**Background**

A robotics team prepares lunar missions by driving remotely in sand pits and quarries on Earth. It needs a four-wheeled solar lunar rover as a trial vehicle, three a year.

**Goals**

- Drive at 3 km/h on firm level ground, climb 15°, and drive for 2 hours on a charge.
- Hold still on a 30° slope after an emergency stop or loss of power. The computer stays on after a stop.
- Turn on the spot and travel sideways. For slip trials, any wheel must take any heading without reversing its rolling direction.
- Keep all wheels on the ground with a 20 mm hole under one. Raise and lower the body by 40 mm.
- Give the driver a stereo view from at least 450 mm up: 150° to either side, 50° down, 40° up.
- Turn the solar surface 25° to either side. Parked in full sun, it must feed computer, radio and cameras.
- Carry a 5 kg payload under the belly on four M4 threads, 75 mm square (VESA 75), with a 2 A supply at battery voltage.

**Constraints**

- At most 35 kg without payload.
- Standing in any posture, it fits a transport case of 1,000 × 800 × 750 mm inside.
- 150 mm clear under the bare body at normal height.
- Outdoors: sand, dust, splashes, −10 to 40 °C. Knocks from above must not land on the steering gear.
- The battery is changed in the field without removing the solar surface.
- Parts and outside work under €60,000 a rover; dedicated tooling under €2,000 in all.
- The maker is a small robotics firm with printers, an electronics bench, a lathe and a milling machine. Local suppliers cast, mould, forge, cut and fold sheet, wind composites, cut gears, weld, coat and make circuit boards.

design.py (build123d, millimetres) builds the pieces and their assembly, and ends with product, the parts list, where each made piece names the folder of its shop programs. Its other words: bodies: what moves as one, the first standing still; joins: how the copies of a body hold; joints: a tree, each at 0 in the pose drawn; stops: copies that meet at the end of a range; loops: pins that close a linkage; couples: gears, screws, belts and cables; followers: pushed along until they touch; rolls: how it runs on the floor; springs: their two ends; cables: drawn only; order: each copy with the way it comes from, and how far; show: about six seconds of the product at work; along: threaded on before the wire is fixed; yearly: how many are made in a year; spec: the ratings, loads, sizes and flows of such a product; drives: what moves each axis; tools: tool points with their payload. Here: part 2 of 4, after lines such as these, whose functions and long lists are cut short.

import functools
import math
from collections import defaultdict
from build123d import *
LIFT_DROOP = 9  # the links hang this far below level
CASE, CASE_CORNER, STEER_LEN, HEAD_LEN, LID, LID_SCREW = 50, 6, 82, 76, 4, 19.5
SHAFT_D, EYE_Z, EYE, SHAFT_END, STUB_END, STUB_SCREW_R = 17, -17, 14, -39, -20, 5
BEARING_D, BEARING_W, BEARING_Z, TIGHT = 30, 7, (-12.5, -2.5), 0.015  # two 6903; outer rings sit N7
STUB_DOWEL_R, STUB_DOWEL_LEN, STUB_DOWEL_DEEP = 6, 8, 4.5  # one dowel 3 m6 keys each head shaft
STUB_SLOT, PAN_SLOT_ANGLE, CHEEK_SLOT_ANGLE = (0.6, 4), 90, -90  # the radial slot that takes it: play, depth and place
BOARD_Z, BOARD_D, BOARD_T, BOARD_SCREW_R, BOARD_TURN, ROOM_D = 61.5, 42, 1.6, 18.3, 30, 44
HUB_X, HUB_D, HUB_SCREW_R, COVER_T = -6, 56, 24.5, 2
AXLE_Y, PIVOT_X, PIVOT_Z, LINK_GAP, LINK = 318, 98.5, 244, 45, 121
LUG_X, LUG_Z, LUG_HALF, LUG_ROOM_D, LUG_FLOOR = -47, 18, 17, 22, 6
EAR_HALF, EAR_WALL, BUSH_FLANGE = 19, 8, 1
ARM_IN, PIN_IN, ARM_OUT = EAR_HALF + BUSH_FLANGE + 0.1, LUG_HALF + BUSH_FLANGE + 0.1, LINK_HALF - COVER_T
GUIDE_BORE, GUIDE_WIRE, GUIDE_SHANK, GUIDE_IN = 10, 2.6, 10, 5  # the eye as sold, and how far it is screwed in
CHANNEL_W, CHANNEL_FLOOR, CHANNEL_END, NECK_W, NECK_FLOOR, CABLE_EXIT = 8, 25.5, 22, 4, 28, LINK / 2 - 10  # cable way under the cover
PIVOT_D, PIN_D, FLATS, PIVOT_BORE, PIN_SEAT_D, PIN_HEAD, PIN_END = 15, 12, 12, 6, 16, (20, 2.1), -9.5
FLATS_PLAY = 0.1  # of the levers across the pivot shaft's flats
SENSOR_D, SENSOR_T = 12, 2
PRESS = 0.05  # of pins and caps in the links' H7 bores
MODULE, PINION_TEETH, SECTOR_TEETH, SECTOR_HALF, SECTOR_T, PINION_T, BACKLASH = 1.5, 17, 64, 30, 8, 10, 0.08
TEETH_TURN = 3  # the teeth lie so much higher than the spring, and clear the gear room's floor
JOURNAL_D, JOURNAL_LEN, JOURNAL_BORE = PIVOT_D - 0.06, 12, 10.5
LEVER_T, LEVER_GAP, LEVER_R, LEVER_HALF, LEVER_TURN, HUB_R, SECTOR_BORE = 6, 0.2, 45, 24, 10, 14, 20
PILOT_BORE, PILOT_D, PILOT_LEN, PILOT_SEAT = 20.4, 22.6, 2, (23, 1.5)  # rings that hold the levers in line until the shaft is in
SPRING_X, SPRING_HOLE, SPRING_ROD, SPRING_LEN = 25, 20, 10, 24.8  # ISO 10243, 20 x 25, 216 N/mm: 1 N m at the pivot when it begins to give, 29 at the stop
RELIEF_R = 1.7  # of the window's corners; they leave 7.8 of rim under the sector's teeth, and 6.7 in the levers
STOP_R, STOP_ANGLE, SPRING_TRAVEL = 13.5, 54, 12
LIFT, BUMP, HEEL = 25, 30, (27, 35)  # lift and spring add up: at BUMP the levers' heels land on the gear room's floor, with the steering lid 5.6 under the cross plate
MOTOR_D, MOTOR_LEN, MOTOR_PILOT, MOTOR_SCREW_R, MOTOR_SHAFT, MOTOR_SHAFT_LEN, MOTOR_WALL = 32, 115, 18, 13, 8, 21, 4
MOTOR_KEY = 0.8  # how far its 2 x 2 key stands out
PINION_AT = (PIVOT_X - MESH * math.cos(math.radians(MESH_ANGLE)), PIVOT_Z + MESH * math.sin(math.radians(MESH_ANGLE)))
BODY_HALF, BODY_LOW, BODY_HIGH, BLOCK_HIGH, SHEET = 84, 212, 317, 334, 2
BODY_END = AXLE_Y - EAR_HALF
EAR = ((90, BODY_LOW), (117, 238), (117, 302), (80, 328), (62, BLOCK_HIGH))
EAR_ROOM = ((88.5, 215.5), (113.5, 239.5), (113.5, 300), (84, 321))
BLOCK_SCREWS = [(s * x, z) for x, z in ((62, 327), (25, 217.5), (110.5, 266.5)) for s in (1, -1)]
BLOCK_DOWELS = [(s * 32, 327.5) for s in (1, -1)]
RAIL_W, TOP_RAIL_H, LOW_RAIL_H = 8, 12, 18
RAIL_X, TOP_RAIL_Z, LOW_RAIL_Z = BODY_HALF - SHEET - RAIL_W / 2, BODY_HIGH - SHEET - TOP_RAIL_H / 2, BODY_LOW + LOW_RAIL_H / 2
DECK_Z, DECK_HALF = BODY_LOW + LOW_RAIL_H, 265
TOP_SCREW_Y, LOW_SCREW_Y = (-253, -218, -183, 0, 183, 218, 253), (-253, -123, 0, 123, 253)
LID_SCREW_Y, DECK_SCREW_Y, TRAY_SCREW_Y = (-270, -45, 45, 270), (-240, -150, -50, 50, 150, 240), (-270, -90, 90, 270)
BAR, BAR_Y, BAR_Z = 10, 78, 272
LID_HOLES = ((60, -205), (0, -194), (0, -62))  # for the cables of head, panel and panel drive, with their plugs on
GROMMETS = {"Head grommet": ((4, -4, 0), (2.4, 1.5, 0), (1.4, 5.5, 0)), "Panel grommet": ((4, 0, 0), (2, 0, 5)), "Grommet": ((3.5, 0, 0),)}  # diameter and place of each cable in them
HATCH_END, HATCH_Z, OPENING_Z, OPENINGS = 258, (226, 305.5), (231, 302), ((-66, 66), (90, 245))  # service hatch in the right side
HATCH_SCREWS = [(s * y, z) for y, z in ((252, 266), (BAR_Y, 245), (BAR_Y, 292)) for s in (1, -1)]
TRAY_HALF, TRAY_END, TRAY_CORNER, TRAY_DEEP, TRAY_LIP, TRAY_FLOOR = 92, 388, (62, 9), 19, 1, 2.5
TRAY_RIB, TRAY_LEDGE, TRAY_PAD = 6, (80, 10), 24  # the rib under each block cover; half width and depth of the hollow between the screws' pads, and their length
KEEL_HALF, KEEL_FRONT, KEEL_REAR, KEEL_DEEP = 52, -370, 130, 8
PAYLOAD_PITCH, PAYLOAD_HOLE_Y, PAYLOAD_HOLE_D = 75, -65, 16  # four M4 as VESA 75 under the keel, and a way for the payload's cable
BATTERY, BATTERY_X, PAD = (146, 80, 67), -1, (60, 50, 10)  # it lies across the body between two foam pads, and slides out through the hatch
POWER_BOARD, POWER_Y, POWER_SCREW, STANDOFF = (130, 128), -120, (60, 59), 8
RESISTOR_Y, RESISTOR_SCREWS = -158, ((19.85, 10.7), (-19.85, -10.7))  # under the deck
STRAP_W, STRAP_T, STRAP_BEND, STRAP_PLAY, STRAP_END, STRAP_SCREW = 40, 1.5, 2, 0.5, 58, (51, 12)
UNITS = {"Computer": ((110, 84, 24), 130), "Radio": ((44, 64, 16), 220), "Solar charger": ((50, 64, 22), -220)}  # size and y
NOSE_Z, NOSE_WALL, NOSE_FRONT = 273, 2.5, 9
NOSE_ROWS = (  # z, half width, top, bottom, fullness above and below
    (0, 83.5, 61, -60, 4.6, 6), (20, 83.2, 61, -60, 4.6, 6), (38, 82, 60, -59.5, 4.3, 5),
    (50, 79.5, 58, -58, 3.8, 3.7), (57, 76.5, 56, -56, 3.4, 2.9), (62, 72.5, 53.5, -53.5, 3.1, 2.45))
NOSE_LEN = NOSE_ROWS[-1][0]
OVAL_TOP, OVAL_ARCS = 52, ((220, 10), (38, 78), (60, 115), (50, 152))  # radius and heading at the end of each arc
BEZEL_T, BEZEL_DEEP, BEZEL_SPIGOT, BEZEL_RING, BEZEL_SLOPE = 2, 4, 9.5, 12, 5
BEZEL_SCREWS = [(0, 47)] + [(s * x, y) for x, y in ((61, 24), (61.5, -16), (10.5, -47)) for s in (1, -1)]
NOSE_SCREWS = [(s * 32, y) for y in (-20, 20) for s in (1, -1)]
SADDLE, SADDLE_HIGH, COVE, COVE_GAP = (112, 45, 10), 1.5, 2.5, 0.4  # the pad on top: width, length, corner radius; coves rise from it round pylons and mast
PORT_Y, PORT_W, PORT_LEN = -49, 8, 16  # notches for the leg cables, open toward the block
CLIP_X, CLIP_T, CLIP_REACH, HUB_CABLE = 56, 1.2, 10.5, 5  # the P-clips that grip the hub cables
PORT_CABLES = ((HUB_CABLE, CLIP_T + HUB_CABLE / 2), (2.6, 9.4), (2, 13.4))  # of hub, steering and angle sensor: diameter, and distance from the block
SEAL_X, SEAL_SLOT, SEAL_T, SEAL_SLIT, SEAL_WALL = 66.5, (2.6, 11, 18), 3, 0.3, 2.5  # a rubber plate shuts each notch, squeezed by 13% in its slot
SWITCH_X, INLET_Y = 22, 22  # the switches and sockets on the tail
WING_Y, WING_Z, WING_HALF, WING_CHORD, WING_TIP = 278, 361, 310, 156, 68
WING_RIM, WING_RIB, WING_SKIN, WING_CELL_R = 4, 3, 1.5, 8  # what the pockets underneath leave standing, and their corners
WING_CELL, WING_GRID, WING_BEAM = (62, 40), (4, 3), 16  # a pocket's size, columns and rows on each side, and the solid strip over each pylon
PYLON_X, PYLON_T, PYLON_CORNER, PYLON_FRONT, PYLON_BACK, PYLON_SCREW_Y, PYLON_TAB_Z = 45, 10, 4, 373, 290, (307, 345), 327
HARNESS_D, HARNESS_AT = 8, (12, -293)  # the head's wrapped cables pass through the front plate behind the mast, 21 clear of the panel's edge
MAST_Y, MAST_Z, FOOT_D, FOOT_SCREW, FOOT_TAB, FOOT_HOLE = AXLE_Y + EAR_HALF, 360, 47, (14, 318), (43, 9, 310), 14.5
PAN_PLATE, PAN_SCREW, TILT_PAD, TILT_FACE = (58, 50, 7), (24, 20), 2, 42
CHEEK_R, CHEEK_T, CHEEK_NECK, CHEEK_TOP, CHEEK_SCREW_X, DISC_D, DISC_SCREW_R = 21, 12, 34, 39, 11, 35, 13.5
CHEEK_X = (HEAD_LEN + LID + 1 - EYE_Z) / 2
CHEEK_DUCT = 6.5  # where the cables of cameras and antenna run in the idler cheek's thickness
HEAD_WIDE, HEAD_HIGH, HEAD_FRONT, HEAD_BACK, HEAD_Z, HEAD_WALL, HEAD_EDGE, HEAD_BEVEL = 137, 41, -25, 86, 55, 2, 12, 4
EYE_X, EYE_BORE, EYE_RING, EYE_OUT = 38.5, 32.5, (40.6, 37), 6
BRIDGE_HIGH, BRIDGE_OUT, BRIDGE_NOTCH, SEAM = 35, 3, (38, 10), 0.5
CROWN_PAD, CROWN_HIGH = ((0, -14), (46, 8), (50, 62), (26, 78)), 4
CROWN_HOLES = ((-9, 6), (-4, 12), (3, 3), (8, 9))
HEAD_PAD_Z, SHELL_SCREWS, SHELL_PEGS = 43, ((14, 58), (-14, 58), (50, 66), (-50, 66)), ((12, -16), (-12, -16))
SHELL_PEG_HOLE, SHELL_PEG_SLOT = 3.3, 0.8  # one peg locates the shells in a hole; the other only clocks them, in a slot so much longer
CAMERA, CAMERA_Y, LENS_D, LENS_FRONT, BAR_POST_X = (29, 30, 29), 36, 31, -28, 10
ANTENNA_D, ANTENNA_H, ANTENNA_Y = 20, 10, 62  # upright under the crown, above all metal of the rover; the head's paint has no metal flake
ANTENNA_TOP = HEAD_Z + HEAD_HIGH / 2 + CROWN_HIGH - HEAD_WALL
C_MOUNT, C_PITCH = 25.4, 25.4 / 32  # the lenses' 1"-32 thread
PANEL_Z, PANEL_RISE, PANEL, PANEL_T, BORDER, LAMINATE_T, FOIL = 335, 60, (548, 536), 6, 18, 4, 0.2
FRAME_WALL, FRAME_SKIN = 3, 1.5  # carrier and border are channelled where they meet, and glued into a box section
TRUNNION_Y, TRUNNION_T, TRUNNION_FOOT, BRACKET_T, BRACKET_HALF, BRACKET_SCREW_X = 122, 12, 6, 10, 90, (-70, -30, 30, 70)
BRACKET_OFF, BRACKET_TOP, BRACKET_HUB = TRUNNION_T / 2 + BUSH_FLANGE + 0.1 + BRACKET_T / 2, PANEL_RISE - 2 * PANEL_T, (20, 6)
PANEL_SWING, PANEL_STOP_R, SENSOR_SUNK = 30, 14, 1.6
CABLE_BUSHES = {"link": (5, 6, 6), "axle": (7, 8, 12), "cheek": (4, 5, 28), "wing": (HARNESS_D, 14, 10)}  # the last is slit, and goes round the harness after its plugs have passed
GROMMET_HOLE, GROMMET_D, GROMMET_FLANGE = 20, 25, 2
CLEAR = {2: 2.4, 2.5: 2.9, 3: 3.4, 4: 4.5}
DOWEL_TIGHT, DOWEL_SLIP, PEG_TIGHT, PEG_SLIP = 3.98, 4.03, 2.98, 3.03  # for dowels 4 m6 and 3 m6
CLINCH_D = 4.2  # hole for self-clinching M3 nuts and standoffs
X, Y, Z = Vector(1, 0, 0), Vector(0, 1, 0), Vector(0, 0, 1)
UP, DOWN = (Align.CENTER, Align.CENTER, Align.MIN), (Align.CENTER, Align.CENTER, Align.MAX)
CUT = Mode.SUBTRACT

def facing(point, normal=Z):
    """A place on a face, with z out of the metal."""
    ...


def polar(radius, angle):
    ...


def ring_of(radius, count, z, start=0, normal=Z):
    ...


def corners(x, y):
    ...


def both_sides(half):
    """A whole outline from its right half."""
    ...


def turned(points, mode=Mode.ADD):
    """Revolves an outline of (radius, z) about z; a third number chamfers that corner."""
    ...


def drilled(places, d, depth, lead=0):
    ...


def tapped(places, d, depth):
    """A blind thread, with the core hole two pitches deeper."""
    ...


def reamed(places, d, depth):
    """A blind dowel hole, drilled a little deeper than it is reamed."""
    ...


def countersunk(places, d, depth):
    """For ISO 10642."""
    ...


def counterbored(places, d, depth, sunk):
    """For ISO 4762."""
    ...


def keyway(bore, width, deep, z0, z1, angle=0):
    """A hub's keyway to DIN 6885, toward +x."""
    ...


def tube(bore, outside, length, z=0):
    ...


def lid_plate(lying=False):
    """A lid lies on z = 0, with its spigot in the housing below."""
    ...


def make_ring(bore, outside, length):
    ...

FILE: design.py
def make_outer_pin():
    """Pressed through the whole arm from outside. Its head takes the leg's pull, and a washer against the arm the push."""
    groove = -LUG_FLOOR - BUSH_FLANGE  # for a circlip DIN 471 12 x 1
    run, seat, head, under = PIN_D / 2 - 0.02, PIN_SEAT_D / 2 + PRESS / 2, PIN_HEAD[0] / 2, ARM_OUT - PIN_HEAD[1]
    with BuildPart() as pin:
        turned([(PIVOT_BORE / 2, PIN_END), (run, PIN_END, 0.4), (run, groove - 1.15), (5.75, groove - 1.15), (5.75, groove - 0.05), (run, groove - 0.05), (run, ARM_IN),
                (seat, ARM_IN, 0.3), (seat, under), (head, under), (head, ARM_OUT - 0.1), (PIVOT_BORE / 2, ARM_OUT - 0.1)])
        with Locations((0, 0, NECK_FLOOR)):  # the cable turns into the link's channel here
            Box(head + 1, NECK_W, ARM_OUT, align=(Align.MAX, Align.CENTER, Align.MIN), mode=CUT)
    return pin.part


def make_bush(bore, length, flange):
    with BuildPart() as bush:
        turned([(bore / 2, BUSH_FLANGE - length), (bore / 2 + 1, BUSH_FLANGE - length, 0.3), (bore / 2 + 1, 0), (flange / 2, 0), (flange / 2, BUSH_FLANGE), (bore / 2, BUSH_FLANGE, 0.5)])
    return bush.part


def make_circlip():
    with BuildPart() as ring:
        with BuildSketch():
            with Locations((0, 0.35)):
                Circle(7.2)
            with Locations((0, -6.2)):
                RectangleRounded(10, 4, 1.5)
            Circle(5.75, mode=CUT)
            Rectangle(3.3, 12, align=(Align.CENTER, Align.MAX), mode=CUT)
            with Locations((-3.3, -6.6), (3.3, -6.6)):
                Circle(0.85, mode=CUT)
        extrude(amount=1)
    return ring.part


def tooth_gap(teeth):
    """One involute gap at 20 degrees, centred on +x."""
    pitch_r = MODULE * teeth / 2
    base, root, tip = pitch_r * math.cos(math.radians(20)), pitch_r - 1.25 * MODULE, pitch_r + MODULE + 0.2
    involute = lambda r: math.tan(a := math.acos(min(base / r, 1))) - a
    half = lambda r: math.degrees((math.pi * MODULE / 4 + BACKLASH / 2) / pitch_r + involute(r) - involute(pitch_r))
    start = max(base, root)
    flank = [polar(r, half(r)) for r in (start + (tip - start) * (k / 5) ** 1.5 for k in range(6))]
    foot = polar(root, half(root))
    with BuildSketch(mode=Mode.PRIVATE) as gap:
        with BuildLine():
            Spline(flank)
            if base > root:
                Line(foot, flank[0])
            mirror(about=Plane.XZ)
            for x, y in (foot, flank[-1]):
                Line((x, y), (x, -y))
        make_face()
    return gap.sketch


def fan(radius, half):
    """Outline of the sector and the levers: a hub, and flanks out to an arc."""
    lean = half - math.degrees(math.asin(HUB_R / radius))
    with BuildSketch(mode=Mode.PRIVATE) as outline:
        with BuildLine():
            ThreePointArc(polar(radius, -half), (radius, 0), polar(radius, half))
            ThreePointArc(polar(HUB_R, 90 + lean), (-HUB_R, 0), polar(HUB_R, -90 - lean))
            for s in (1, -1):
                Line(polar(radius, s * half), polar(HUB_R, s * (90 + lean)))
        make_face()
    return outline.sketch


def spring_window(turn=0):
    """Its corners are relieved, so that the spring's ends lie flat."""
    with Locations(Rot(0, 0, turn) * Pos(SPRING_X, 0, 0)):
        Box(SPRING_HOLE, SPRING_LEN, 30, mode=CUT)
        with GridLocations(SPRING_HOLE, SPRING_LEN - 2 * RELIEF_R, 2, 2):
            Cylinder(RELIEF_R, 30, mode=CUT)


def sector_blank():
    with BuildPart(mode=Mode.PRIVATE) as blank:
        extrude(fan(MODULE * (SECTOR_TEETH / 2 + 1), SECTOR_HALF), SECTOR_T)
        spring_window(-TEETH_TURN)
        with BuildSketch():
            for s in (1, -1):
                SlotArc(CenterArc((0, 0), STOP_R, s * STOP_ANGLE - TEETH_TURN - SPRING_TRAVEL, 2 * SPRING_TRAVEL, mode=Mode.PRIVATE), 4.1)
        extrude(amount=SECTOR_T, mode=CUT)
        drilled([facing((0, 0, SECTOR_T))], SECTOR_BORE, SECTOR_T, lead=0.3)
    return blank.part


def make_sector():
    with BuildPart() as sector:
        add(sector_blank())
        gap = tooth_gap(SECTOR_TEETH)
        extrude([Rot(0, 0, (k + 0.5) * 360 / SECTOR_TEETH) * gap.face() for k in range(-6, 6)], SECTOR_T, dir=Z, mode=CUT)
    return sector.part


def pinion_outline():
    """The journal runs in a bush of the block's cover, so that the gearmotor's shaft doesn't bear the tooth force alone."""
    tip, end = MODULE * (PINION_TEETH / 2 + 1), PINION_T + JOURNAL_LEN
    return [(MOTOR_SHAFT / 2, 0), (tip, 0), (tip, PINION_T), (JOURNAL_D / 2, PINION_T), (JOURNAL_D / 2, end - 0.5), (JOURNAL_D / 2 - 0.5, end),
            (JOURNAL_BORE / 2, end), (JOURNAL_BORE / 2, PINION_T + 1), (MOTOR_SHAFT / 2, PINION_T + 1)]


def make_pinion():
    with BuildPart() as pinion:
        turned(pinion_outline())
        gap = tooth_gap(PINION_TEETH)
        extrude([Rot(0, 0, (k + 0.5) * 360 / PINION_TEETH) * gap.face() for k in range(PINION_TEETH)], PINION_T, dir=Z, mode=CUT)
        keyway(MOTOR_SHAFT, 2, 1, 0, PINION_T + 1)
    return pinion.part


def lever_outline(side):
    """The fan with the bump stop's heel on that side of y: a land that lies level on the gear room's floor when the link has risen by BUMP."""
    drop, slant = PIVOT_Z - EAR_ROOM[0][1], BUMP - LIFT_DROOP - LEVER_TURN
    land = [Vector(x, side * drop).rotate(Axis.Z, -side * slant) for x in HEEL]
    with BuildSketch(mode=Mode.PRIVATE) as outline:
        add(fan(LEVER_R, LEVER_HALF))
        Polygon(*[polar(HUB_R, side * 105), *((p.X, p.Y) for p in land), polar(LEVER_R, side * LEVER_HALF), (0, 0)][::-side], align=None)
        with Locations(polar(LINK_GAP, -side * (90 - LIFT_DROOP - LEVER_TURN - LIFT - SPRING_TRAVEL))):  # clears the upper shaft when lift and spring are both right down
            Circle(PIVOT_D / 2 + 0.6, mode=CUT)
    return outline.sketch


def lever_body(hub, side, pin_hole):
    """It lies on z = 0 with its pilot ring below, and its hub, if any, toward the sector."""
    extrude(lever_outline(side), LEVER_T, dir=Z)
    tube(PILOT_BORE, PILOT_D, PILOT_LEN, -PILOT_LEN)
    if hub:
        turned([(0, LEVER_T), (SECTOR_BORE / 2 - 0.02, LEVER_T), (SECTOR_BORE / 2 - 0.02, LEVER_T + hub, 0.4), (0, LEVER_T + hub)])
    spring_window()
    drilled([facing((*polar(STOP_R, s * STOP_ANGLE), LEVER_T)) for s in (1, -1)], pin_hole, LEVER_T)


def flatted_hole(turn, length, mouth):
    """For the pivot shaft's flats, with a lead-in at the height from which the shaft comes."""
    with BuildSketch(mode=Mode.PRIVATE) as hole:
        RectangleRounded(PIVOT_D + 0.05, FLATS + FLATS_PLAY, 3, rotation=turn)
    extrude(hole.sketch, length, dir=Z, mode=CUT)
    inward = -1 if mouth else 1
    extrude(Plane.XY.offset(mouth + 0.4 * inward) * hole.sketch, 0.4, dir=-inward * Z, taper=-45, mode=CUT)


def make_hub_lever():
    """Its hub is the sector's journal, and spaces the two levers. The stop pins are pressed into it."""
    with BuildPart() as lever:
        lever_body(SECTOR_T + 2 * LEVER_GAP, -1, DOWEL_TIGHT)
        flatted_hole(-LEVER_TURN, LEVER_T + SECTOR_T + 2 * LEVER_GAP, 0)
    return lever.part


def make_spring_lever():
    """It slips onto the stop pins with retaining compound, which takes up their play and lets go when heated."""
    with BuildPart() as lever:
        lever_body(0, 1, DOWEL_SLIP)
        flatted_hole(LEVER_TURN, LEVER_T, LEVER_T)
    return lever.part


def make_spring():
    return make_ring(SPRING_ROD + 0.6, SPRING_HOLE - 0.6, SPRING_LEN)


def make_gearmotor():
    with BuildPart() as case:
        turned([(0, -MOTOR_LEN), (15, -MOTOR_LEN, 1), (15, -50), (MOTOR_D / 2, -50), (MOTOR_D / 2, 0, 0.3), (MOTOR_PILOT / 2 - 0.02, 0), (MOTOR_PILOT / 2 - 0.02, 2),
                (MOTOR_SHAFT / 2 + 0.05, 2), (MOTOR_SHAFT / 2 + 0.05, -12), (0, -12)])
        drilled(ring_of(MOTOR_SCREW_R, 4, 0, 45), 3, 6)
    return case.part


def make_gearmotor_shaft():
    with BuildPart() as shaft:
        turned([(0, -11.9), (MOTOR_SHAFT / 2 - 0.01, -11.9), (MOTOR_SHAFT / 2 - 0.01, MOTOR_SHAFT_LEN, 0.5), (0, MOTOR_SHAFT_LEN)])
        with BuildSketch(Plane.YZ):
            with Locations((0, 12)):
                SlotOverall(14, 1.98, rotation=90)
        extrude(amount=MOTOR_SHAFT / 2 + MOTOR_KEY)
    return shaft.part


def make_dowel(d, length):
    with BuildPart() as pin:
        turned([(0, 0), (d / 2, 0, d / 10), (d / 2, length, d / 10), (0, length)])
    return pin.part


# ======== Body
def block_outline(half, radius):
    """In the end block's pieces y is the height above the floor, and z points away from the body."""
    with BuildSketch(mode=Mode.PRIVATE) as outline:
        Polygon(*both_sides(half), align=None)
        fillet(outline.vertices(), radius)
    return outline.sketch


def pivot_seats(z, normal, big_side):
    """Seats for the bushes; each shaft is thick at its link's straight arm."""
    for s in (1, -1):
        for height, way in ((PIVOT_Z, 1), (PIVOT_Z + LINK_GAP, -1)):
            drilled([facing((s * PIVOT_X, height, z), normal)], (PIVOT_D if s * way == big_side else PIN_D) + 2, EAR_WALL, lead=0.5)


def pilot_seats(z, normal):
    """Round the lower shafts, for the levers' rings."""
    drilled([facing((s * PIVOT_X, PIVOT_Z, z), normal) for s in (1, -1)], *PILOT_SEAT, lead=0.4)


def windows(boxes, z0, z1, radius=6):
    with BuildSketch(Plane.XY.offset(z0)) as holes:
        for x0, x1, y0, y1 in boxes:
            with Locations(((x0 + x1) / 2, (y0 + y1) / 2), (-(x0 + x1) / 2, (y0 + y1) / 2)):
                RectangleRounded(x1 - x0, y1 - y0, radius)
    extrude(holes.sketch, z1 - z0, mode=CUT)


def make_end_block():
    back, floor, front = -EAR_HALF, EAR_WALL - EAR_HALF, EAR_HALF - EAR_WALL
    with BuildPart() as block:
        extrude(Plane.XY.offset(back) * block_outline(EAR, 8), front - back)
        with BuildSketch(Plane.XY.offset(floor)) as room:
            add(block_outline(EAR_ROOM, 6))
            with Locations(*BLOCK_SCREWS[2:]):
                Circle(5, mode=CUT)
            fillet([v for v in room.vertices() if any(math.dist((v.X, v.Y), p) < 5.1 for p in BLOCK_SCREWS[2:])], 4.2)
            with Locations((PIVOT_X, PIVOT_Z), (-PIVOT_X, PIVOT_Z)):
                Circle(HUB_R + 0.4)
        extrude(amount=front - floor, mode=CUT)
        pivot_seats(back, -Z, -1)
        pilot_seats(floor, Z)
        windows([(-21, 21, 230, 312), (29, 68, 289, 312)], back, floor)
        for s in (1, -1):
            x, y = s * PINION_AT[0], PINION_AT[1]
            drilled([facing((x, y, back), -Z)], MOTOR_D + 0.4, EAR_WALL - MOTOR_WALL)
            drilled([facing((x, y, floor))], MOTOR_PILOT, EAR_WALL)
            countersunk([Pos(x, y) * p for p in ring_of(MOTOR_SCREW_R, 4, floor, 45)], 3, MOTOR_WALL)
        counterbored([facing((s * RAIL_X, y, floor)) for s in (1, -1) for y in (TOP_RAIL_Z, LOW_RAIL_Z)], 4, EAR_WALL, 4.2)
        counterbored([facing((x, y, back), -Z) for x, y in BLOCK_SCREWS], 3, front - back, 4.5)
        reamed([facing((x, y, front)) for x, y in BLOCK_DOWELS], DOWEL_TIGHT, 7)
        tapped([facing((s * PYLON_X, PYLON_TAB_Z, back), -Z) for s in (1, -1)], 4, 8.5)
    return block.part


def make_block_cover():
    back = EAR_HALF - EAR_WALL
    with BuildPart() as cover:
        extrude(Plane.XY.offset(back) * block_outline(EAR, 8), EAR_WALL)
        pivot_seats(EAR_HALF, Z, 1)
        pilot_seats(back, -Z)
        drilled([facing((s * PINION_AT[0], PINION_AT[1], back), -Z) for s in (1, -1)], PIVOT_D + 2, EAR_WALL, lead=0.5)
        windows([(-24, 24, 228, 306), (40, 70, 283, 308)], back, EAR_HALF)
        tapped([facing((x, y, back), -Z) for x, y in BLOCK_SCREWS], 3, 5.3)
        reamed([facing((x, y, back), -Z) for x, y in BLOCK_DOWELS], DOWEL_SLIP, 5.5)
        drilled([facing((x, NOSE_Z + y, EAR_HALF)) for x, y in NOSE_SCREWS], 3, EAR_WALL)
        drilled([facing((s * FOOT_SCREW[0], FOOT_SCREW[1], EAR_HALF)) for s in (1, -1)], 4, EAR_WALL)
        drilled([facing((s * CLIP_X, NOSE_Z + PORT_Y + CLIP_REACH, EAR_HALF)) for s in (1, -1)], 4, EAR_WALL)
    return cover.part


def rail(high, side_screws):
    Box(RAIL_W, 2 * BODY_END, high)
    tapped([facing((0, s * BODY_END, 0), s * Y) for s in (1, -1)], 4, 10)
    drilled([facing((RAIL_W / 2, y, 0), X) for y in side_screws], 3, RAIL_W)


def make_top_rail():
    with BuildPart() as bar:
        rail(TOP_RAIL_H, TOP_SCREW_Y)
        drilled([facing((0, y, TOP_RAIL_H / 2)) for y in LID_SCREW_Y], 3, TOP_RAIL_H)
        drilled([facing((0, s * TRUNNION_Y, TOP_RAIL_H / 2)) for s in (1, -1)], 4, TOP_RAIL_H)
    return bar.part


def make_lower_rail():
    with BuildPart() as bar:
        rail(LOW_RAIL_H, LOW_SCREW_Y)
        tapped([facing((0, y, LOW_RAIL_H / 2)) for y in DECK_SCREW_Y], 3, 7)
        tapped([facing((0, y, -LOW_RAIL_H / 2), -Z) for y in TRAY_SCREW_Y], 4, 9.5)
    return bar.part


def make_cross_bar():
    half = BODY_HALF - SHEET
    with BuildPart() as bar:
        Box(2 * half, BAR, BAR)
        tapped([facing((s * half, 0, 0), s * X) for s in (1, -1)], 3, 7)
    return bar.part


def side_screws():
    return [(y, TOP_RAIL_Z) for y in TOP_SCREW_Y] + [(y, LOW_RAIL_Z) for y in LOW_SCREW_Y] + [(s * BAR_Y, BAR_Z) for s in (1, -1)]


def make_side_plate():
    """x runs along the body, y is the height above the floor."""
    with BuildPart() as plate:
        with Locations((0, BODY_LOW, 0)):
            Box(2 * BODY_END - 0.4, BODY_HIGH - SHEET - BODY_LOW, SHEET, align=(Align.CENTER, Align.MIN, Align.MIN))
        drilled([facing((y, z, SHEET)) for y, z in side_screws()], CLEAR[3], SHEET)
    return plate.part


def make_open_side_plate():
    """The battery slides out through the middle opening; a hand reaches plugs and fuses through the others."""
    with BuildPart() as plate:
        add(make_side_plate())
        windows([(*ends, *OPENING_Z) for ends in OPENINGS], 0, SHEET)
        drilled([facing((y, z, SHEET)) for y, z in HATCH_SCREWS], CLINCH_D, SHEET)
    return plate.part


def make_hatch():
    with BuildPart() as hatch:
        with BuildSketch():
            with Locations((0, sum(HATCH_Z) / 2)):
                RectangleRounded(2 * HATCH_END, HATCH_Z[1] - HATCH_Z[0], 6)
        extrude(amount=SHEET)
        drilled([facing((y, z, SHEET)) for y, z in HATCH_SCREWS], CLEAR[3], SHEET)
        drilled([facing((s * BAR_Y, BAR_Z, SHEET)) for s in (1, -1)], 6.5, SHEET)  # the heads of the cross bars' screws locate it
    return hatch.part


def make_clinch_nut():
    with BuildPart() as nut:
        turned([(1.5, -0.9), (CLINCH_D / 2, -0.9), (CLINCH_D / 2, 0), (3.15, 0), (3.15, 1.5), (1.5, 1.5)])
    return nut.part


def make_body_lid():
    with BuildPart() as lid:
        Box(2 * BODY_HALF, 2 * BODY_END - 0.4, SHEET, align=UP)
        drilled([facing((s * RAIL_X, y, SHEET)) for s in (1, -1) for y in LID_SCREW_Y], CLEAR[3], SHEET)
        drilled([facing((x, y, SHEET)) for x, y in corners(RAIL_X, TRUNNION_Y)], CLEAR[4], SHEET)
        drilled([facing((x, y, SHEET)) for x, y in LID_HOLES], GROMMET_HOLE, SHEET)
    return lid.part


def make_grommet(name):
    """A blind grommet, punched undersize for each cable and slit to it. It is drawn as fitted: stretched round its cables, its slit pressed shut."""
    with BuildPart() as grommet:
        with Locations((0, 0, GROMMET_FLANGE / 2), (0, 0, -SHEET - GROMMET_FLANGE / 2)):
            Cylinder(GROMMET_D / 2, GROMMET_FLANGE)
        fillet(grommet.edges(), 0.4 * GROMMET_FLANGE)
        Cylinder(GROMMET_HOLE / 2, SHEET, align=DOWN)
        for d, x, y in GROMMETS[name]:
            drilled([facing((x, y, GROMMET_FLANGE))], d, SHEET + 2 * GROMMET_FLANGE)
    return grommet.part


def make_hole_plug():
    shank = PAYLOAD_HOLE_D / 2 - 0.05
    with BuildPart() as plug:
        turned([(0, 1.5), (10, 1.5, 0.5), (10, 0), (shank, 0), (shank, -TRAY_FLOOR), (shank + 0.4, -TRAY_FLOOR - 0.1), (shank - 0.5, -9), (shank - 1.2, -9), (shank - 1.2, 0), (0, 0)])
        with PolarLocations(shank, 6):
            Box(4, 1.8, 9, align=DOWN, mode=CUT)
    return plug.part


def make_cable_clip():
    """Closed round its cable, which runs along y."""
    axis = CLIP_T + HUB_CABLE / 2
    with BuildPart() as clip:
        with BuildSketch(Plane.XZ):
            Rectangle(CLIP_REACH + 5, 2 * CLIP_T, align=(Align.MIN, Align.MIN))
            with Locations((0, axis)):
                Circle(axis)
                Circle(HUB_CABLE / 2, mode=CUT)
        extrude(amount=5, both=True)
        drilled([facing((CLIP_REACH, 0, 2 * CLIP_T))], 4.4, 2 * CLIP_T)
    return clip.part


def make_cable_eye():
    """Its origin is the middle of the eye, through which the cable runs along x."""
    ring = (GUIDE_BORE + GUIDE_WIRE) / 2
    root = -ring - GUIDE_WIRE / 2
    with BuildPart() as eye:
        Torus(ring, GUIDE_WIRE / 2, rotation=(0, 90, 0))
        turned([(0, -ring), (1.2, -ring), (1.2, root - 1), (1.5, root - 1.5), (1.5, root - GUIDE_SHANK, 0.3), (0, root - GUIDE_SHANK)])
    return eye.part


def make_brake_resistor():
    with BuildPart() as resistor:
        Box(49, 14.2, 14.8, align=UP)
        with Locations(*[(x, y * 0.9, 0) for x, y in RESISTOR_SCREWS]):
            Box(9.3, 8.8, 2, align=UP)
        with Locations((0, 0, 7.4)):
            Cylinder(1, 72, rotation=(0, 90, 0))
        drilled([facing((x, y, 2)) for x, y in RESISTOR_SCREWS], 3.2, 2)
    return resistor.part


def unit_screws(name):
    (wide, long, _), _ = UNITS[name]
    return corners(wide / 2 - 5, long / 2 - 5)


def strap_screws():
    return corners(*reversed(STRAP_SCREW))

def make_deck():
    with BuildPart() as deck:
        with BuildSketch():
            RectangleRounded(2 * (BODY_HALF - SHEET) - 0.4, 2 * DECK_HALF, 4)
        extrude(amount=SHEET)
        windows([(34, 66, 184, 252), (34, 66, -252, -188), (8, 64, -30, 30), (-52, 52, -132, -70)], 0, SHEET)
        drilled([facing((s * RAIL_X, y, SHEET)) for s in (1, -1) for y in DECK_SCREW_Y], CLEAR[3], SHEET)
        drilled([facing((x, at + y, SHEET)) for name, (_, at) in UNITS.items() for x, y in unit_screws(name)], CLEAR[3], SHEET)
        drilled([facing((x, POWER_Y + y, SHEET)) for x, y in corners(*POWER_SCREW)], CLINCH_D, SHEET)
        drilled([facing((x, y, SHEET)) for x, y in strap_screws() + [(x, RESISTOR_Y - y) for x, y in RESISTOR_SCREWS]], CLINCH_D, SHEET)
    return deck.part


def strap_line():
    """The middle of the strap's thickness."""
    side, top = BATTERY[1] / 2 + STRAP_PLAY + STRAP_T / 2, BATTERY[2] + STRAP_PLAY + STRAP_T / 2
    return both_sides([(STRAP_END, STRAP_T / 2), (side, STRAP_T / 2), (side, top)])


def make_battery_strap():
    with BuildPart() as strap:
        with BuildSketch(Plane.XZ):
            with BuildLine() as middle:
                FilletPolyline(strap_line(), radius=STRAP_BEND + STRAP_T / 2)
            trace(middle.line, STRAP_T)
        extrude(amount=STRAP_W / 2, both=True)
        drilled([facing((x, y, STRAP_T)) for x, y in corners(*STRAP_SCREW)], CLEAR[3], STRAP_T)
    return strap.part


def make_battery():
    with BuildPart() as pack:
        Box(*BATTERY, align=UP)
        fillet(pack.edges().filter_by(Axis.X), 5)
    return pack.part


def make_unit(name):
    """A bought electronics unit in a finned case, with four threads underneath and two sockets on top."""
    wide, long, high = UNITS[name][0]
    with BuildPart() as unit:
        Box(wide, long, high, align=UP)
        with Locations((0, 0, high)), GridLocations(6, 1, int(wide / 6) - 1, 1):
            Box(3, long - 24, 4, align=DOWN, mode=CUT)
        with Locations((0, long / 2 - 6, high), (0, 6 - long / 2, high)):
            Box(20, 6, 6, align=DOWN, mode=CUT)
        drilled([facing((x, y, 0), -Z) for x, y in unit_screws(name)], 3, 6)
    return unit.part


def make_power_board():
    with BuildPart() as board:
        Box(*POWER_BOARD, BOARD_T, align=UP)
        drilled([facing((x, y, BOARD_T)) for x, y in corners(*POWER_SCREW)], 3.2, BOARD_T)
    return board.part


def make_belly_tray():
    """z = 0 is its rim."""
    slope, keel = TRAY_DEEP - TRAY_LIP, -TRAY_DEEP - KEEL_DEEP
    with BuildPart() as tray:
        with BuildSketch():
            half = [(TRAY_CORNER[0], -TRAY_END), (TRAY_HALF, TRAY_CORNER[1] - TRAY_END), (TRAY_HALF, TRAY_END - TRAY_CORNER[1]), (TRAY_CORNER[0], TRAY_END)]
            Polygon(*both_sides(half), align=None)
        extrude(amount=-TRAY_DEEP)
        with BuildSketch(Plane.XZ):
            Polygon(*both_sides([(TRAY_HALF - slope, -TRAY_DEEP), (TRAY_HALF + TRAY_LIP, 0)]), align=None)
        extrude(amount=TRAY_END, both=True, mode=Mode.INTERSECT)
        with BuildSketch(Plane.XY.offset(-TRAY_DEEP)):
            with Locations((0, (KEEL_FRONT + KEEL_REAR) / 2)):
                Rectangle(2 * KEEL_HALF, KEEL_REAR - KEEL_FRONT)
        extrude(amount=-KEEL_DEEP, taper=45)
        inner, end, (ledge, deep) = TRAY_HALF - slope - 1, MAST_Y - TRAY_RIB, TRAY_LEDGE
        windows([(-inner, inner, y0, y1) for y0, y1 in ((6 - TRAY_END, -MAST_Y), (-end, end), (MAST_Y, TRAY_END - 6))], TRAY_FLOOR - TRAY_DEEP, 0, 16)
        windows([(-ledge, ledge, y0 + TRAY_PAD / 2, y1 - TRAY_PAD / 2) for y0, y1 in zip(TRAY_SCREW_Y, TRAY_SCREW_Y[1:])], -deep, 0, 10)
        inner, rib = KEEL_HALF - KEEL_DEEP - 1, PAYLOAD_PITCH / 2  # two ribs stay standing for the payload's threads
        windows([(-inner, inner, y0, y1) for y0, y1 in ((10 - end, -rib - 4), (4 - rib, rib - 4), (rib + 4, KEEL_REAR - KEEL_DEEP - 1))], keel + TRAY_FLOOR, TRAY_FLOOR - TRAY_DEEP, 10)
        mounts = [facing((x, y, keel), -Z) for x, y in corners(rib, rib)]
        tapped(mounts, 4, 7.5)
        drilled(mounts, 4, 1, lead=0.3)
        drilled([facing((0, PAYLOAD_HOLE_Y, keel), -Z)], PAYLOAD_HOLE_D, TRAY_FLOOR, lead=0.3)
        counterbored([facing((s * RAIL_X, y, -TRAY_DEEP), -Z) for s in (1, -1) for y in TRAY_SCREW_Y], 4, TRAY_DEEP, TRAY_DEEP - 8)
    return tray.part


# ======== Nose and tail
def nose_section(z, half, top, bottom, full_top, full_bottom, wall=0):
    points = []
    for k in range(48):
        c, s = polar(1, -90 + k * 7.5)
        high, full = (top - wall, full_top) if s > 0 else (-bottom - wall, full_bottom)
        reach = (abs(c) ** full + abs(s) ** full) ** (-1 / full)
        points.append(Vector((half - wall) * c * reach, high * s * reach, z))
    return Wire([Edge.make_spline(points, periodic=True, parameters=list(range(49)))])


def oval(inset):
    """The bezel's outline, moved inward by inset: tangent arcs from the top round to the bottom."""
    point, heading, arcs = Vector(0, OVAL_TOP), 0, []
    for radius, end in (*OVAL_ARCS, (None, 180)):
        radius = radius or point.X / math.sin(math.radians(heading))
        centre = point - Vector(polar(radius, 90 - heading))
        arcs.append([centre + Vector(polar(radius - inset, 90 - a)) for a in (heading, (heading + end) / 2, end)])
        point, heading = centre + Vector(polar(radius, 90 - end)), end
    with BuildSketch(mode=Mode.PRIVATE) as outline:
        with BuildLine():
            for arc in arcs:
                ThreePointArc(*arc)
            mirror(about=Plane.YZ)
        make_face()
    return outline.sketch


def saddle_posts(foot, gap):
    """The plan of the pylons, and of the mast's foot if there is one, with a gap round them; it is mirrored in the block's face."""
    with BuildSketch(mode=Mode.PRIVATE) as plan:
        with Locations((PYLON_X, 0), (-PYLON_X, 0)):
            RectangleRounded(PYLON_T + 2 * gap, 2 * (PYLON_FRONT - MAST_Y + gap), PYLON_CORNER + gap)
        if foot:
            Circle(FOOT_D / 2 + gap)
    return plan.sketch


def saddle(foot):
    (wide, long, corner), top = SADDLE, Plane.XZ.offset(NOSE_Z - BLOCK_HIGH - SADDLE_HIGH)
    with BuildPart(mode=Mode.PRIVATE) as pad:
        with BuildSketch(top):
            RectangleRounded(wide, 2 * long, corner)
        extrude(amount=10)
        fillet(pad.faces().sort_by(Axis.Y)[-1].edges(), 1.2)
        extrude(top * saddle_posts(foot, COVE_GAP + 1), -COVE - 0.3)
        fillet([e for wire in pad.faces().filter_by(Axis.Y).sort_by(Axis.Y)[1].inner_wires() for e in wire.edges()], COVE)
        split(bisect_by=Plane.XY)
    return pad.part


def seal_bosses():
    """Inside the shell, round each notch."""
    thick, wide, deep = SEAL_SLOT
    with BuildPart(mode=Mode.PRIVATE) as bosses:
        with Locations((SEAL_X - thick / 2 - SEAL_WALL, PORT_Y, 0)):
            Box(BODY_HALF, wide + 2 * SEAL_WALL, deep + SEAL_WALL, align=(Align.MIN, Align.CENTER, Align.MIN))
        mirror(about=Plane.YZ)
        add(Solid.make_loft([nose_section(*row, wall=NOSE_WALL / 2) for row in NOSE_ROWS]), mode=Mode.INTERSECT)
    return bosses.part


def end_shell(foot):
    inner = [(NOSE_WALL, *NOSE_ROWS[0][1:]), *NOSE_ROWS[1:4]]
    with BuildPart(mode=Mode.PRIVATE) as shell:
        add(Solid.make_loft([nose_section(*row) for row in NOSE_ROWS]))
        add(saddle(foot))
        add(Solid.make_loft([nose_section(*row, wall=NOSE_WALL + 0.2) for row in inner]), mode=CUT)
        extrude(Plane.XY.offset(NOSE_LEN) * oval(BEZEL_SPIGOT - 0.3), BEZEL_DEEP + SHEET, dir=-Z, mode=CUT)
        extrude(Plane.XY.offset(NOSE_LEN) * oval(BEZEL_SPIGOT + 4), NOSE_FRONT + 5, dir=-Z, mode=CUT)
        windows([(-24, 24, -45, 33), (41, 69, -40, 34), (-69, 69, PORT_Y - PORT_W / 2, -29)], 0, NOSE_WALL + 1)
        drilled([facing((x, y, NOSE_WALL)) for x, y in NOSE_SCREWS], CLEAR[3], NOSE_WALL)
        drilled([facing((x, y, NOSE_LEN)) for x, y in BEZEL_SCREWS], 3.55, 4)
        drilled([facing((x, y, NOSE_LEN)) for x, y in BEZEL_SCREWS], 2.9, 7)
        add(seal_bosses())
        with BuildSketch(Plane.YZ):
            with Locations((PORT_Y, 0)):
                SlotOverall(2 * PORT_LEN, PORT_W, rotation=90)
        extrude(amount=BODY_HALF + 1, both=True, mode=CUT)
        with Locations((SEAL_X, PORT_Y, 0), (-SEAL_X, PORT_Y, 0)):
            Box(*SEAL_SLOT, align=UP, mode=CUT)
        extrude(Plane.XZ.offset(NOSE_Z - BLOCK_HIGH + 0.2) * saddle_posts(False, COVE_GAP), -10, mode=CUT)
    return shell.part


def make_tail_shell():
    with BuildPart() as tail:
        add(end_shell(foot=False))
    return tail.part


def make_nose_shell():
    with BuildPart() as nose:
        add(end_shell(foot=True))
        with Locations(facing((0, FOOT_TAB[2] - NOSE_Z - 5, 0), Y)):  # room for the mast's foot
            Cylinder(FOOT_D / 2 + COVE_GAP, 40, align=UP, mode=CUT)
    return nose.part


def make_port_seal():
    """It opens at its slit and takes the cables one after the other. It is cut wider and longer than its slot, which so presses the slit shut."""
    _, wide, deep = SEAL_SLOT
    with BuildPart() as seal:
        with BuildSketch():
            Rectangle(wide + 2 * SEAL_SLIT, deep + SEAL_SLIT, align=(Align.CENTER, Align.MIN))
            Rectangle(SEAL_SLIT, PORT_CABLES[-1][1], align=(Align.CENTER, Align.MIN), mode=CUT)
            for d, y in PORT_CABLES:
                with Locations((0, y)):
                    Circle(d / 2, mode=CUT)
        extrude(amount=SEAL_T)
    return seal.part


def make_bezel():
    with BuildPart() as bezel:
        extrude(oval(0), BEZEL_T, dir=Z)
        extrude(oval(BEZEL_SPIGOT), BEZEL_DEEP, dir=-Z)
        extrude(Plane.XY.offset(BEZEL_T) * oval(BEZEL_RING + BEZEL_SLOPE), BEZEL_T + BEZEL_DEEP, dir=-Z, mode=CUT)
        chamfer(bezel.faces().sort_by(Axis.Z)[-1].inner_wires()[0].edges(), BEZEL_SLOPE)
        countersunk([facing((x, y, BEZEL_T)) for x, y in BEZEL_SCREWS], 2.5, BEZEL_T)
    return bezel.part


def make_face_plate():
    with BuildPart() as plate:
        extrude(oval(BEZEL_SPIGOT), SHEET, dir=Z)
    return plate.part


def make_switch_plate():
    with BuildPart() as plate:
        add(make_face_plate())
        drilled([facing((s * SWITCH_X, 0, SHEET)) for s in (1, -1)], 22.4, SHEET)  # for 22 mm panel switches
        drilled([facing((0, s * INLET_Y, SHEET)) for s in (1, -1)], 16.2, SHEET)  # for GX16 sockets
    return plate.part


def make_panel_switch(head):
    with BuildPart() as switch:
        turned([(0, -36), (9.5, -36), (9.5, -12), (11, -12), (11, 0), (13.5, 0), (13.5, 3), (8, 3), (8, 6), (head / 2, 6), (head / 2, 13, 2), (0, 13)])
    return switch.part


def make_panel_nut(thread, flats, high):
    with BuildPart() as nut:
        with BuildSketch():
            RegularPolygon(flats / 2, 6, major_radius=False)
            Circle(thread / 2, mode=CUT)
        extrude(amount=high)
    return nut.part


def make_panel_socket(pins):
    """A GX16 socket; its flange lies behind the panel."""
    with BuildPart() as socket:
        turned([(0, -12), (5, -12), (5, -7.5), (8, -7.5), (8, -2.5), (9.5, -2.5), (9.5, 0), (8, 0), (8, 11.5, 0.4), (6.6, 11.5), (6.6, 1), (0, 1)])
        with Locations((0, 0, 1)), PolarLocations(3.8, pins):
            Cylinder(1, 8.5, align=UP)
    return socket.part


# ======== Cross plates
def wing_thickness(x, y):
    """The middle falls toward the outer edge, and the tips rise."""
    v = y / WING_CHORD
    return 10 - 7.5 * v**2 + (2.5 + 16 * v - 11 * v**2) * (x / WING_HALF) ** 2


def wing_top():
    """The same surface as a Bezier patch."""
    xs, ys = (-WING_HALF - 5, 0, WING_HALF + 5), (-5, WING_CHORD / 2, WING_CHORD + 5)
    poles = lambda a, b, c: (a, 2 * b - (a + c) / 2, c)
    rows = [poles(*(wing_thickness(x, y) for y in ys)) for x in xs]
    columns = [poles(*(row[j] for row in rows)) for j in range(3)]
    return Face.make_bezier_surface([[(xs[i], ys[j], columns[j][i]) for j in range(3)] for i in range(3)])


def wing_plan():
    with BuildSketch(mode=Mode.PRIVATE) as plan:
        with BuildLine():
            edge = ThreePointArc((-WING_HALF, WING_TIP), (0, WING_CHORD), (WING_HALF, WING_TIP))
            Polyline(edge @ 1, (WING_HALF, 0), (-WING_HALF, 0), edge @ 0)
        make_face()
        fillet(plan.vertices(), 16)
    return plan.sketch


def wing_pocket(x, wide, row):
    """Centred on x, inside the rim, and in half millimetres as deep as the skin allows at its thinnest corner."""
    near = WING_RIM + row * (WING_CELL[1] + WING_RIB)
    with BuildSketch(mode=Mode.PRIVATE) as cell:
        add(wing_plan())
        offset(amount=-WING_RIM - WING_CELL_R)
        with Locations((x, near + WING_CELL[1] / 2)):
            Rectangle(wide - 2 * WING_CELL_R, WING_CELL[1] - 2 * WING_CELL_R, mode=Mode.INTERSECT)
        offset(amount=WING_CELL_R)
    thinnest = min(wing_thickness(max(abs(x) - wide / 2, 0), y) for y in (near, cell.sketch.bounding_box().max.Y))
    extrude(cell.sketch, math.floor(2 * (thinnest - WING_SKIN)) / 2, dir=Z, mode=CUT)


@functools.cache
def wing():
    (wide, _), (columns, rows) = WING_CELL, WING_GRID
    with BuildPart(mode=Mode.PRIVATE) as plate:
        extrude(wing_plan(), 25, dir=Z)
        add(Solid.extrude(wing_top(), (0, 0, 30)), mode=CUT)
        for column in range(columns):
            x = PYLON_X + (WING_BEAM + wide) / 2 + column * (wide + WING_RIB)
            for row in range(rows - (column == columns - 1)):  # the tip is a row narrower
                for s in (1, -1):
                    wing_pocket(s * x, wide, row)
        wing_pocket(0, 2 * PYLON_X - WING_BEAM, rows - 1)
        tapped([facing((s * PYLON_X, y - WING_Y, 0), -Z) for s in (1, -1) for y in PYLON_SCREW_Y], 3, 5.3)
    return plate.part


def make_rear_cross_plate():
    """With no mast through it, its middle is pocketed too."""
    with BuildPart() as plate:
        add(wing())
        for row in range(WING_GRID[1] - 1):
            wing_pocket(0, 2 * PYLON_X - WING_BEAM, row)
    return plate.part


def make_front_cross_plate():
    with BuildPart() as plate:
        add(wing())
        with BuildSketch():
            with Locations((0, MAST_Y - WING_Y)):
                RectangleRounded(CASE + 0.6, CASE + 0.6, CASE_CORNER)
            with Locations((-HARNESS_AT[0], -HARNESS_AT[1] - WING_Y)):
                Circle(CABLE_BUSHES["wing"][1] / 2)
        extrude(amount=25, mode=CUT)
    return plate.part


def make_pylon():
    """y runs outward from the body's middle, z is the height above the floor."""
    with BuildPart() as pylon:
        with BuildSketch(Plane.XY.offset(BLOCK_HIGH)) as plan:
            with Locations((0, PYLON_BACK)):
                Rectangle(PYLON_T, PYLON_FRONT - PYLON_BACK, align=(Align.CENTER, Align.MIN))
            fillet(plan.vertices().group_by(Axis.Y)[-1], PYLON_CORNER)
        extrude(amount=WING_Z - BLOCK_HIGH)
        with Locations((0, PYLON_BACK, BLOCK_HIGH)):
            Box(PYLON_T, BODY_END - PYLON_BACK, 13, align=(Align.CENTER, Align.MIN, Align.MAX))
        counterbored([facing((0, y, BLOCK_HIGH), -Z) for y in PYLON_SCREW_Y], 3, WING_Z - BLOCK_HIGH, 6.5)
        drilled([facing((0, PYLON_BACK, PYLON_TAB_Z), -Y)], CLEAR[4], BODY_END - PYLON_BACK)
    return pylon.part


# ======== Mast and head
def make_mast_foot():
    """The mast's lid: like the other lids it runs along +z from the housing, so it hangs head down. Its tab lies on +y."""
    seat, (wide, thick, low) = MAST_Z - BLOCK_HIGH, FOOT_TAB
    with BuildPart() as foot:
        lid_plate()
        Cylinder(FOOT_D / 2, seat, align=UP)
        with Locations((0, 0, seat)):
            Box(wide, thick, BLOCK_HIGH - low, align=(Align.CENTER, Align.MIN, Align.MIN))
        drilled([facing((0, 0, -1.5), -Z)], 40, seat - 2.5)
        drilled([facing((0, FOOT_HOLE, seat))], 9, 4)  # the pan drive's cable
        drilled([facing((s * FOOT_SCREW[0], thick, MAST_Z - FOOT_SCREW[1]), Y) for s in (1, -1)], CLEAR[4], thick)
    return foot.part


def stub_seat(angle, thick):
    """For a head shaft's end, from below: the bore centres it, and the slot at this angle takes only the dowel's torque."""
    play, deep = STUB_SLOT
    drilled([facing((0, 0, 0), -Z)], SHAFT_D, EYE_Z - STUB_END, lead=0.4)
    countersunk(ring_of(STUB_SCREW_R, 3, thick, angle + 180), 3, thick)
    with BuildSketch(Plane.XY.offset(EYE_Z - STUB_END)) as slot:
        with Locations(polar(STUB_DOWEL_R, angle)):
            SlotCenterToCenter(play, PEG_SLIP, rotation=angle)
    extrude(slot.sketch, deep, mode=CUT)


def make_pan_plate():
    with BuildPart() as plate:
        with BuildSketch():
            RectangleRounded(*PAN_PLATE[:2], 4)
        extrude(amount=PAN_PLATE[2])
        stub_seat(PAN_SLOT_ANGLE, PAN_PLATE[2])
        drilled([facing((x, y, PAN_PLATE[2])) for x, y in corners(*PAN_SCREW)], CLEAR[3], PAN_PLATE[2])
    return plate.part


def cheek():
    """z runs outward along the tilt axis, y up to the head."""
    with BuildPart(mode=Mode.PRIVATE) as plate:
        with BuildSketch() as outline:
            Circle(CHEEK_R)
            Rectangle(CHEEK_NECK, CHEEK_TOP, align=(Align.CENTER, Align.MIN))
            fillet([v for v in outline.vertices() if 1 < v.Y < CHEEK_R], 20)
        extrude(amount=CHEEK_T)
        chamfer([e for e in plate.faces().sort_by(Axis.Z)[-1].edges() if e.center().Y < CHEEK_TOP - 0.1], 1.5)
        drilled([facing((0, 0, CHEEK_T))], DISC_D + 0.4, COVER_T)
        tapped(ring_of(DISC_SCREW_R, 6, CHEEK_T - COVER_T), 2.5, 5)
        tapped([facing((s * CHEEK_SCREW_X, CHEEK_TOP, CHEEK_T / 2), Y) for s in (1, -1)], 3, 7)
    return plate.part


def make_drive_cheek():
    with BuildPart() as plate:
        add(cheek())
        stub_seat(CHEEK_SLOT_ANGLE, CHEEK_T - COVER_T)
    return plate.part


def make_idler_cheek():
    with BuildPart() as plate:
        add(cheek())
        drilled([facing((0, 0, CHEEK_T - COVER_T))], 21 - TIGHT, CHEEK_T - COVER_T - 1, lead=0.3)  # 6801
        drilled([facing((0, 0, CHEEK_T))], 18.5, CHEEK_T)
        drilled([facing((0, CHEEK_TOP, CHEEK_DUCT), Y)], CABLE_BUSHES["cheek"][1], CHEEK_TOP - 9)
    return plate.part


def make_cheek_disc():
    with BuildPart() as disc:
        Cylinder(DISC_D / 2, COVER_T, align=UP)
        countersunk(ring_of(DISC_SCREW_R, 6, COVER_T), 2.5, COVER_T)
    return disc.part


def head_body(wall):
    """The head's origin is on the tilt axis, midway between the cheeks; it looks along -y."""
    with BuildPart(mode=Mode.PRIVATE) as body:
        with BuildSketch(Plane.XZ.offset(-HEAD_FRONT - wall)):
            with Locations((0, HEAD_Z)):
                SlotOverall(HEAD_WIDE - 2 * wall, HEAD_HIGH - 2 * wall)
        extrude(amount=HEAD_FRONT - HEAD_BACK + 2 * wall)
        ends = body.faces().sort_by(Axis.Y)
        back = ends[-1].edges()
        chamfer(ends[0].edges(), HEAD_BEVEL - 0.6 * wall)
        fillet([e for e in body.edges() if abs(e.center().Y - back[0].center().Y) < 0.01], HEAD_EDGE - wall)
    return body.part


@functools.cache
def head_shell():
    top = HEAD_Z + HEAD_HIGH / 2
    with BuildPart(mode=Mode.PRIVATE) as shell:
        add(head_body(0))
        with BuildSketch(Plane.XY.offset(top - 1)) as pad:
            Polygon(*both_sides(CROWN_PAD), align=None)
            fillet(pad.vertices(), 12)
        extrude(amount=CROWN_HIGH + 1, taper=35)
        fillet(shell.faces().sort_by(Axis.Z)[-1].edges(), 4)
        with BuildSketch(Plane.XZ.offset(-HEAD_FRONT - 2)):  # the bridge between the eyes
            with Locations((0, HEAD_Z)):
                Rectangle(2 * EYE_X, BRIDGE_HIGH)
            with Locations((0, HEAD_Z - BRIDGE_HIGH / 2)):
                RectangleRounded(BRIDGE_NOTCH[0], 2 * BRIDGE_NOTCH[1], 5, mode=CUT)
        extrude(amount=BRIDGE_OUT + 2)
        eyes = [facing((s * EYE_X, HEAD_FRONT + HEAD_BEVEL, HEAD_Z), -Y) for s in (1, -1)]
        with Locations(*eyes):
            Cone(EYE_RING[0] / 2, EYE_RING[0] / 2 - 0.6, HEAD_BEVEL + 2, align=UP)
            Cylinder(EYE_RING[1] / 2, HEAD_BEVEL + EYE_OUT, align=UP)
        joint = Pos(0, 0, -HEAD_Z) * section(section_by=Plane.XY.offset(HEAD_Z), mode=Mode.PRIVATE).face()
        with BuildSketch(Plane.XY.offset(HEAD_Z), mode=Mode.PRIVATE) as seam:  # the groove along the joint of the two shells
            Rectangle(2 * HEAD_WIDE, 3 * HEAD_BACK)
            add(Face(joint.outer_wire().offset_2d(-SEAM, Kind.INTERSECTION)), mode=CUT)
        extrude(seam.sketch, SEAM / 2, both=True, mode=CUT)
        add(head_body(HEAD_WALL), mode=CUT)
        drilled([eye * Pos(0, 0, HEAD_BEVEL + EYE_OUT) for eye in eyes], EYE_BORE, EYE_OUT + HEAD_BEVEL + 2)
    return shell.part


def posts(places, d, z0, z1):
    with Locations(*[(x, y, z0) for x, y in places]):
        Cylinder(d / 2, z1 - z0, align=UP)


def make_lower_head_shell():
    low = HEAD_Z - HEAD_HIGH / 2
    with BuildPart() as pads:
        with Locations(*[(s * (CHEEK_X + CHEEK_T / 2 + 1), 0, HEAD_PAD_Z) for s in (1, -1)]):
            Box(CHEEK_T + 5, CHEEK_NECK + 3.5, 10, align=DOWN)
        posts(SHELL_SCREWS, 9, low, HEAD_Z)
        posts(SHELL_PEGS, 7, low, HEAD_Z)
        add(head_body(HEAD_WALL / 2), mode=Mode.INTERSECT)
    with BuildPart() as shell:
        add(head_shell())
        split(bisect_by=Plane.XY.offset(HEAD_Z), keep=Keep.BOTTOM)
        add(pads.part)
        posts(SHELL_PEGS, 3, HEAD_Z, HEAD_Z + 3)
        bar_posts = [(s * BAR_POST_X, CAMERA_Y) for s in (1, -1)]
        posts(bar_posts, 8, low + 1, HEAD_Z + CAMERA[2] / 2)
        drilled([facing((x, y, HEAD_Z + CAMERA[2] / 2)) for x, y in bar_posts], 3.55, 4)
        drilled([facing((x, y, HEAD_Z + CAMERA[2] / 2)) for x, y in bar_posts], 2.9, 7)
        with Locations(*[(s * (CHEEK_X + CHEEK_T / 2), 0, CHEEK_TOP) for s in (1, -1)]):
            Box(CHEEK_T + 0.5, CHEEK_NECK + 0.5, 10, align=DOWN, mode=CUT)
        drilled([facing((x, y, HEAD_PAD_Z)) for x, y in corners(CHEEK_X + CHEEK_T / 2, CHEEK_SCREW_X)], CLEAR[3], 5)
        drilled([facing((-CHEEK_X - CHEEK_DUCT, 0, HEAD_PAD_Z))], 6, 5)
        counterbored([facing((x, y, low), -Z) for x, y in SHELL_SCREWS], 2.5, HEAD_HIGH / 2, HEAD_HIGH / 2 - 4)
    return shell.part


def make_upper_head_shell():
    top = HEAD_Z + HEAD_HIGH / 2
    with BuildPart() as bosses:
        posts(SHELL_SCREWS + SHELL_PEGS, 7.5, HEAD_Z, top)
        add(head_body(HEAD_WALL / 2), mode=Mode.INTERSECT)
    with BuildPart() as shell:
        add(head_shell())
        split(bisect_by=Plane.XY.offset(HEAD_Z), keep=Keep.TOP)
        add(bosses.part)
        drilled([facing((x, y, HEAD_Z), -Z) for x, y in SHELL_SCREWS], 3.55, 4)
        drilled([facing((x, y, HEAD_Z), -Z) for x, y in SHELL_SCREWS], 2.9, 7)
        drilled([facing((*SHELL_PEGS[0], HEAD_Z), -Z)], SHELL_PEG_HOLE, 4)
        with BuildSketch(Plane.XY.offset(HEAD_Z)):
            with Locations(SHELL_PEGS[1]):
                SlotCenterToCenter(SHELL_PEG_SLOT, SHELL_PEG_HOLE)
        extrude(amount=4, mode=CUT)
        drilled([facing((0, ANTENNA_Y, ANTENNA_TOP - ANTENNA_H), -Z)], ANTENNA_D + 1, ANTENNA_H)
        with Locations(*[(x, y, top + CROWN_HIGH) for x, y in CROWN_HOLES]):
            Box(3.5, 4.5, CROWN_HIGH + HEAD_WALL + 0.5, align=DOWN, mode=CUT)
    return shell.part


def camera_screws():
    return [(s * EYE_X + x, 0) for s in (1, -1) for x in (-10, 10)]


def make_camera_bar():
    with BuildPart() as bar:
        with BuildSketch():
            RectangleRounded(2 * EYE_X + CAMERA[0], 20, 3)
        extrude(amount=SHEET)
        countersunk([facing((x, y, SHEET)) for x, y in camera_screws() + [(s * BAR_POST_X, 0) for s in (1, -1)]], 2.5, SHEET)
    return bar.part


def make_camera():
    """z runs along the line of sight from the C-mount's flange; y is up."""
    with BuildPart() as camera:
        Box(CAMERA[0], CAMERA[2], CAMERA[1], align=DOWN)
        drilled([facing((x, CAMERA[2] / 2, -CAMERA[1] / 2), Y) for x in (-10, 10)], 2.5, 5)
        drilled([facing((0, 0, 0))], C_MOUNT, 6)
    return camera.part


def lens_length():
    return CAMERA_Y - CAMERA[1] / 2 - LENS_FRONT


def make_lens_barrel():
    front = lens_length()
    with BuildPart() as barrel:
        turned([(0, -4), (C_MOUNT / 2, -4), (C_MOUNT / 2, 0), (14, 0), (14, front - 9), (LENS_D / 2 + 0.5, front - 9), (LENS_D / 2 + 0.5, front), (14.5, front), (11, front - 4), (0, front - 4)])
    return barrel.part


def make_lens_glass():
    with BuildPart() as glass:
        with BuildSketch(Plane.XZ):
            with BuildLine():
                dome = RadiusArc((0, 3), (10.5, 0), 20)
                Polyline(dome @ 1, (0, 0), dome @ 0)
            make_face()
        revolve(axis=Axis.Z)
    return glass.part


# ======== Solar panel
def trunnion():
    """Stands across the lid; the origin is on the roll axis, y is up and z points to its bracket."""
    low = BODY_HIGH - PANEL_Z
    with BuildPart(mode=Mode.PRIVATE) as block:
        with BuildSketch(Plane.XY.offset(-TRUNNION_T / 2)) as outline:
            Polygon(*both_sides([(BODY_HALF, low), (BODY_HALF, low + TRUNNION_FOOT), (30, low + TRUNNION_FOOT), (15, 20)]), align=None)
            fillet([v for v in outline.vertices() if abs(v.X) < BODY_HALF], 10)
        extrude(amount=TRUNNION_T)
        drilled([facing((s * RAIL_X, low + TRUNNION_FOOT, 0), Y) for s in (1, -1)], CLEAR[4], TRUNNION_FOOT)
    return block.part


def make_motor_trunnion():
    with BuildPart() as block:
        add(trunnion())
        drilled([facing((0, 0, -TRUNNION_T / 2), -Z)], MOTOR_D + 0.4, TRUNNION_T - MOTOR_WALL)
        drilled([facing((0, 0, TRUNNION_T / 2))], MOTOR_PILOT, TRUNNION_T)
        countersunk(ring_of(MOTOR_SCREW_R, 4, TRUNNION_T / 2, 45), 3, MOTOR_WALL)
    return block.part


def make_idler_trunnion():
    with BuildPart() as block:
        add(trunnion())
        drilled([facing((0, 0, TRUNNION_T / 2))], MOTOR_SHAFT + 2, TRUNNION_T, lead=0.5)
        drilled([facing((0, 0, -TRUNNION_T / 2), -Z)], SENSOR_D + 0.1, SENSOR_SUNK)
        reamed([facing((0, PANEL_STOP_R, TRUNNION_T / 2))], DOWEL_TIGHT, 8)
    return block.part


def make_panel_bracket():
    """The origin is on the roll axis, y points to the panel. The hub takes the motor's key in its whole length; the idler's stop pin runs in the arc."""
    hub_d, hub_len = BRACKET_HUB
    with BuildPart() as bracket:
        with BuildSketch() as outline:
            Polygon(*both_sides([(0, -15), (BRACKET_HALF, BRACKET_TOP - 10), (BRACKET_HALF, BRACKET_TOP)]), align=None)
            fillet(outline.vertices().sort_by(Axis.Y)[0], 13)
            with Locations((0, 31)):
                SlotOverall(44, 20, mode=CUT)
            SlotArc(CenterArc((0, 0), PANEL_STOP_R, 90 - PANEL_SWING, 2 * PANEL_SWING, mode=Mode.PRIVATE), 4.1, mode=CUT)
        extrude(amount=BRACKET_T / 2, both=True)
        Cylinder(hub_d / 2, BRACKET_T / 2 + hub_len, align=UP)
        drilled([facing((0, 0, -BRACKET_T / 2), -Z)], MOTOR_SHAFT + 0.03, BRACKET_T + hub_len, lead=0.4)
        keyway(MOTOR_SHAFT, 2, 1, -BRACKET_T / 2, BRACKET_T / 2 + hub_len, 90)
        tapped([facing((x, BRACKET_TOP, 0), Y) for x in BRACKET_SCREW_X], 4, 7.5)
        drilled([facing((hub_d / 2, 0, (BRACKET_T + hub_len) / 2), X)], 3, hub_d / 2)
    return bracket.part


def frame_channel(z):
    """Round the frame, from this height up."""
    with BuildSketch(Plane.XY.offset(z)) as channel:
        RectangleRounded(*(side - 2 * FRAME_WALL for side in PANEL), BORDER / 2 - FRAME_WALL)
        Rectangle(*(side - 2 * (BORDER - FRAME_WALL) for side in PANEL), mode=CUT)
    extrude(channel.sketch, PANEL_T - FRAME_SKIN, mode=CUT)
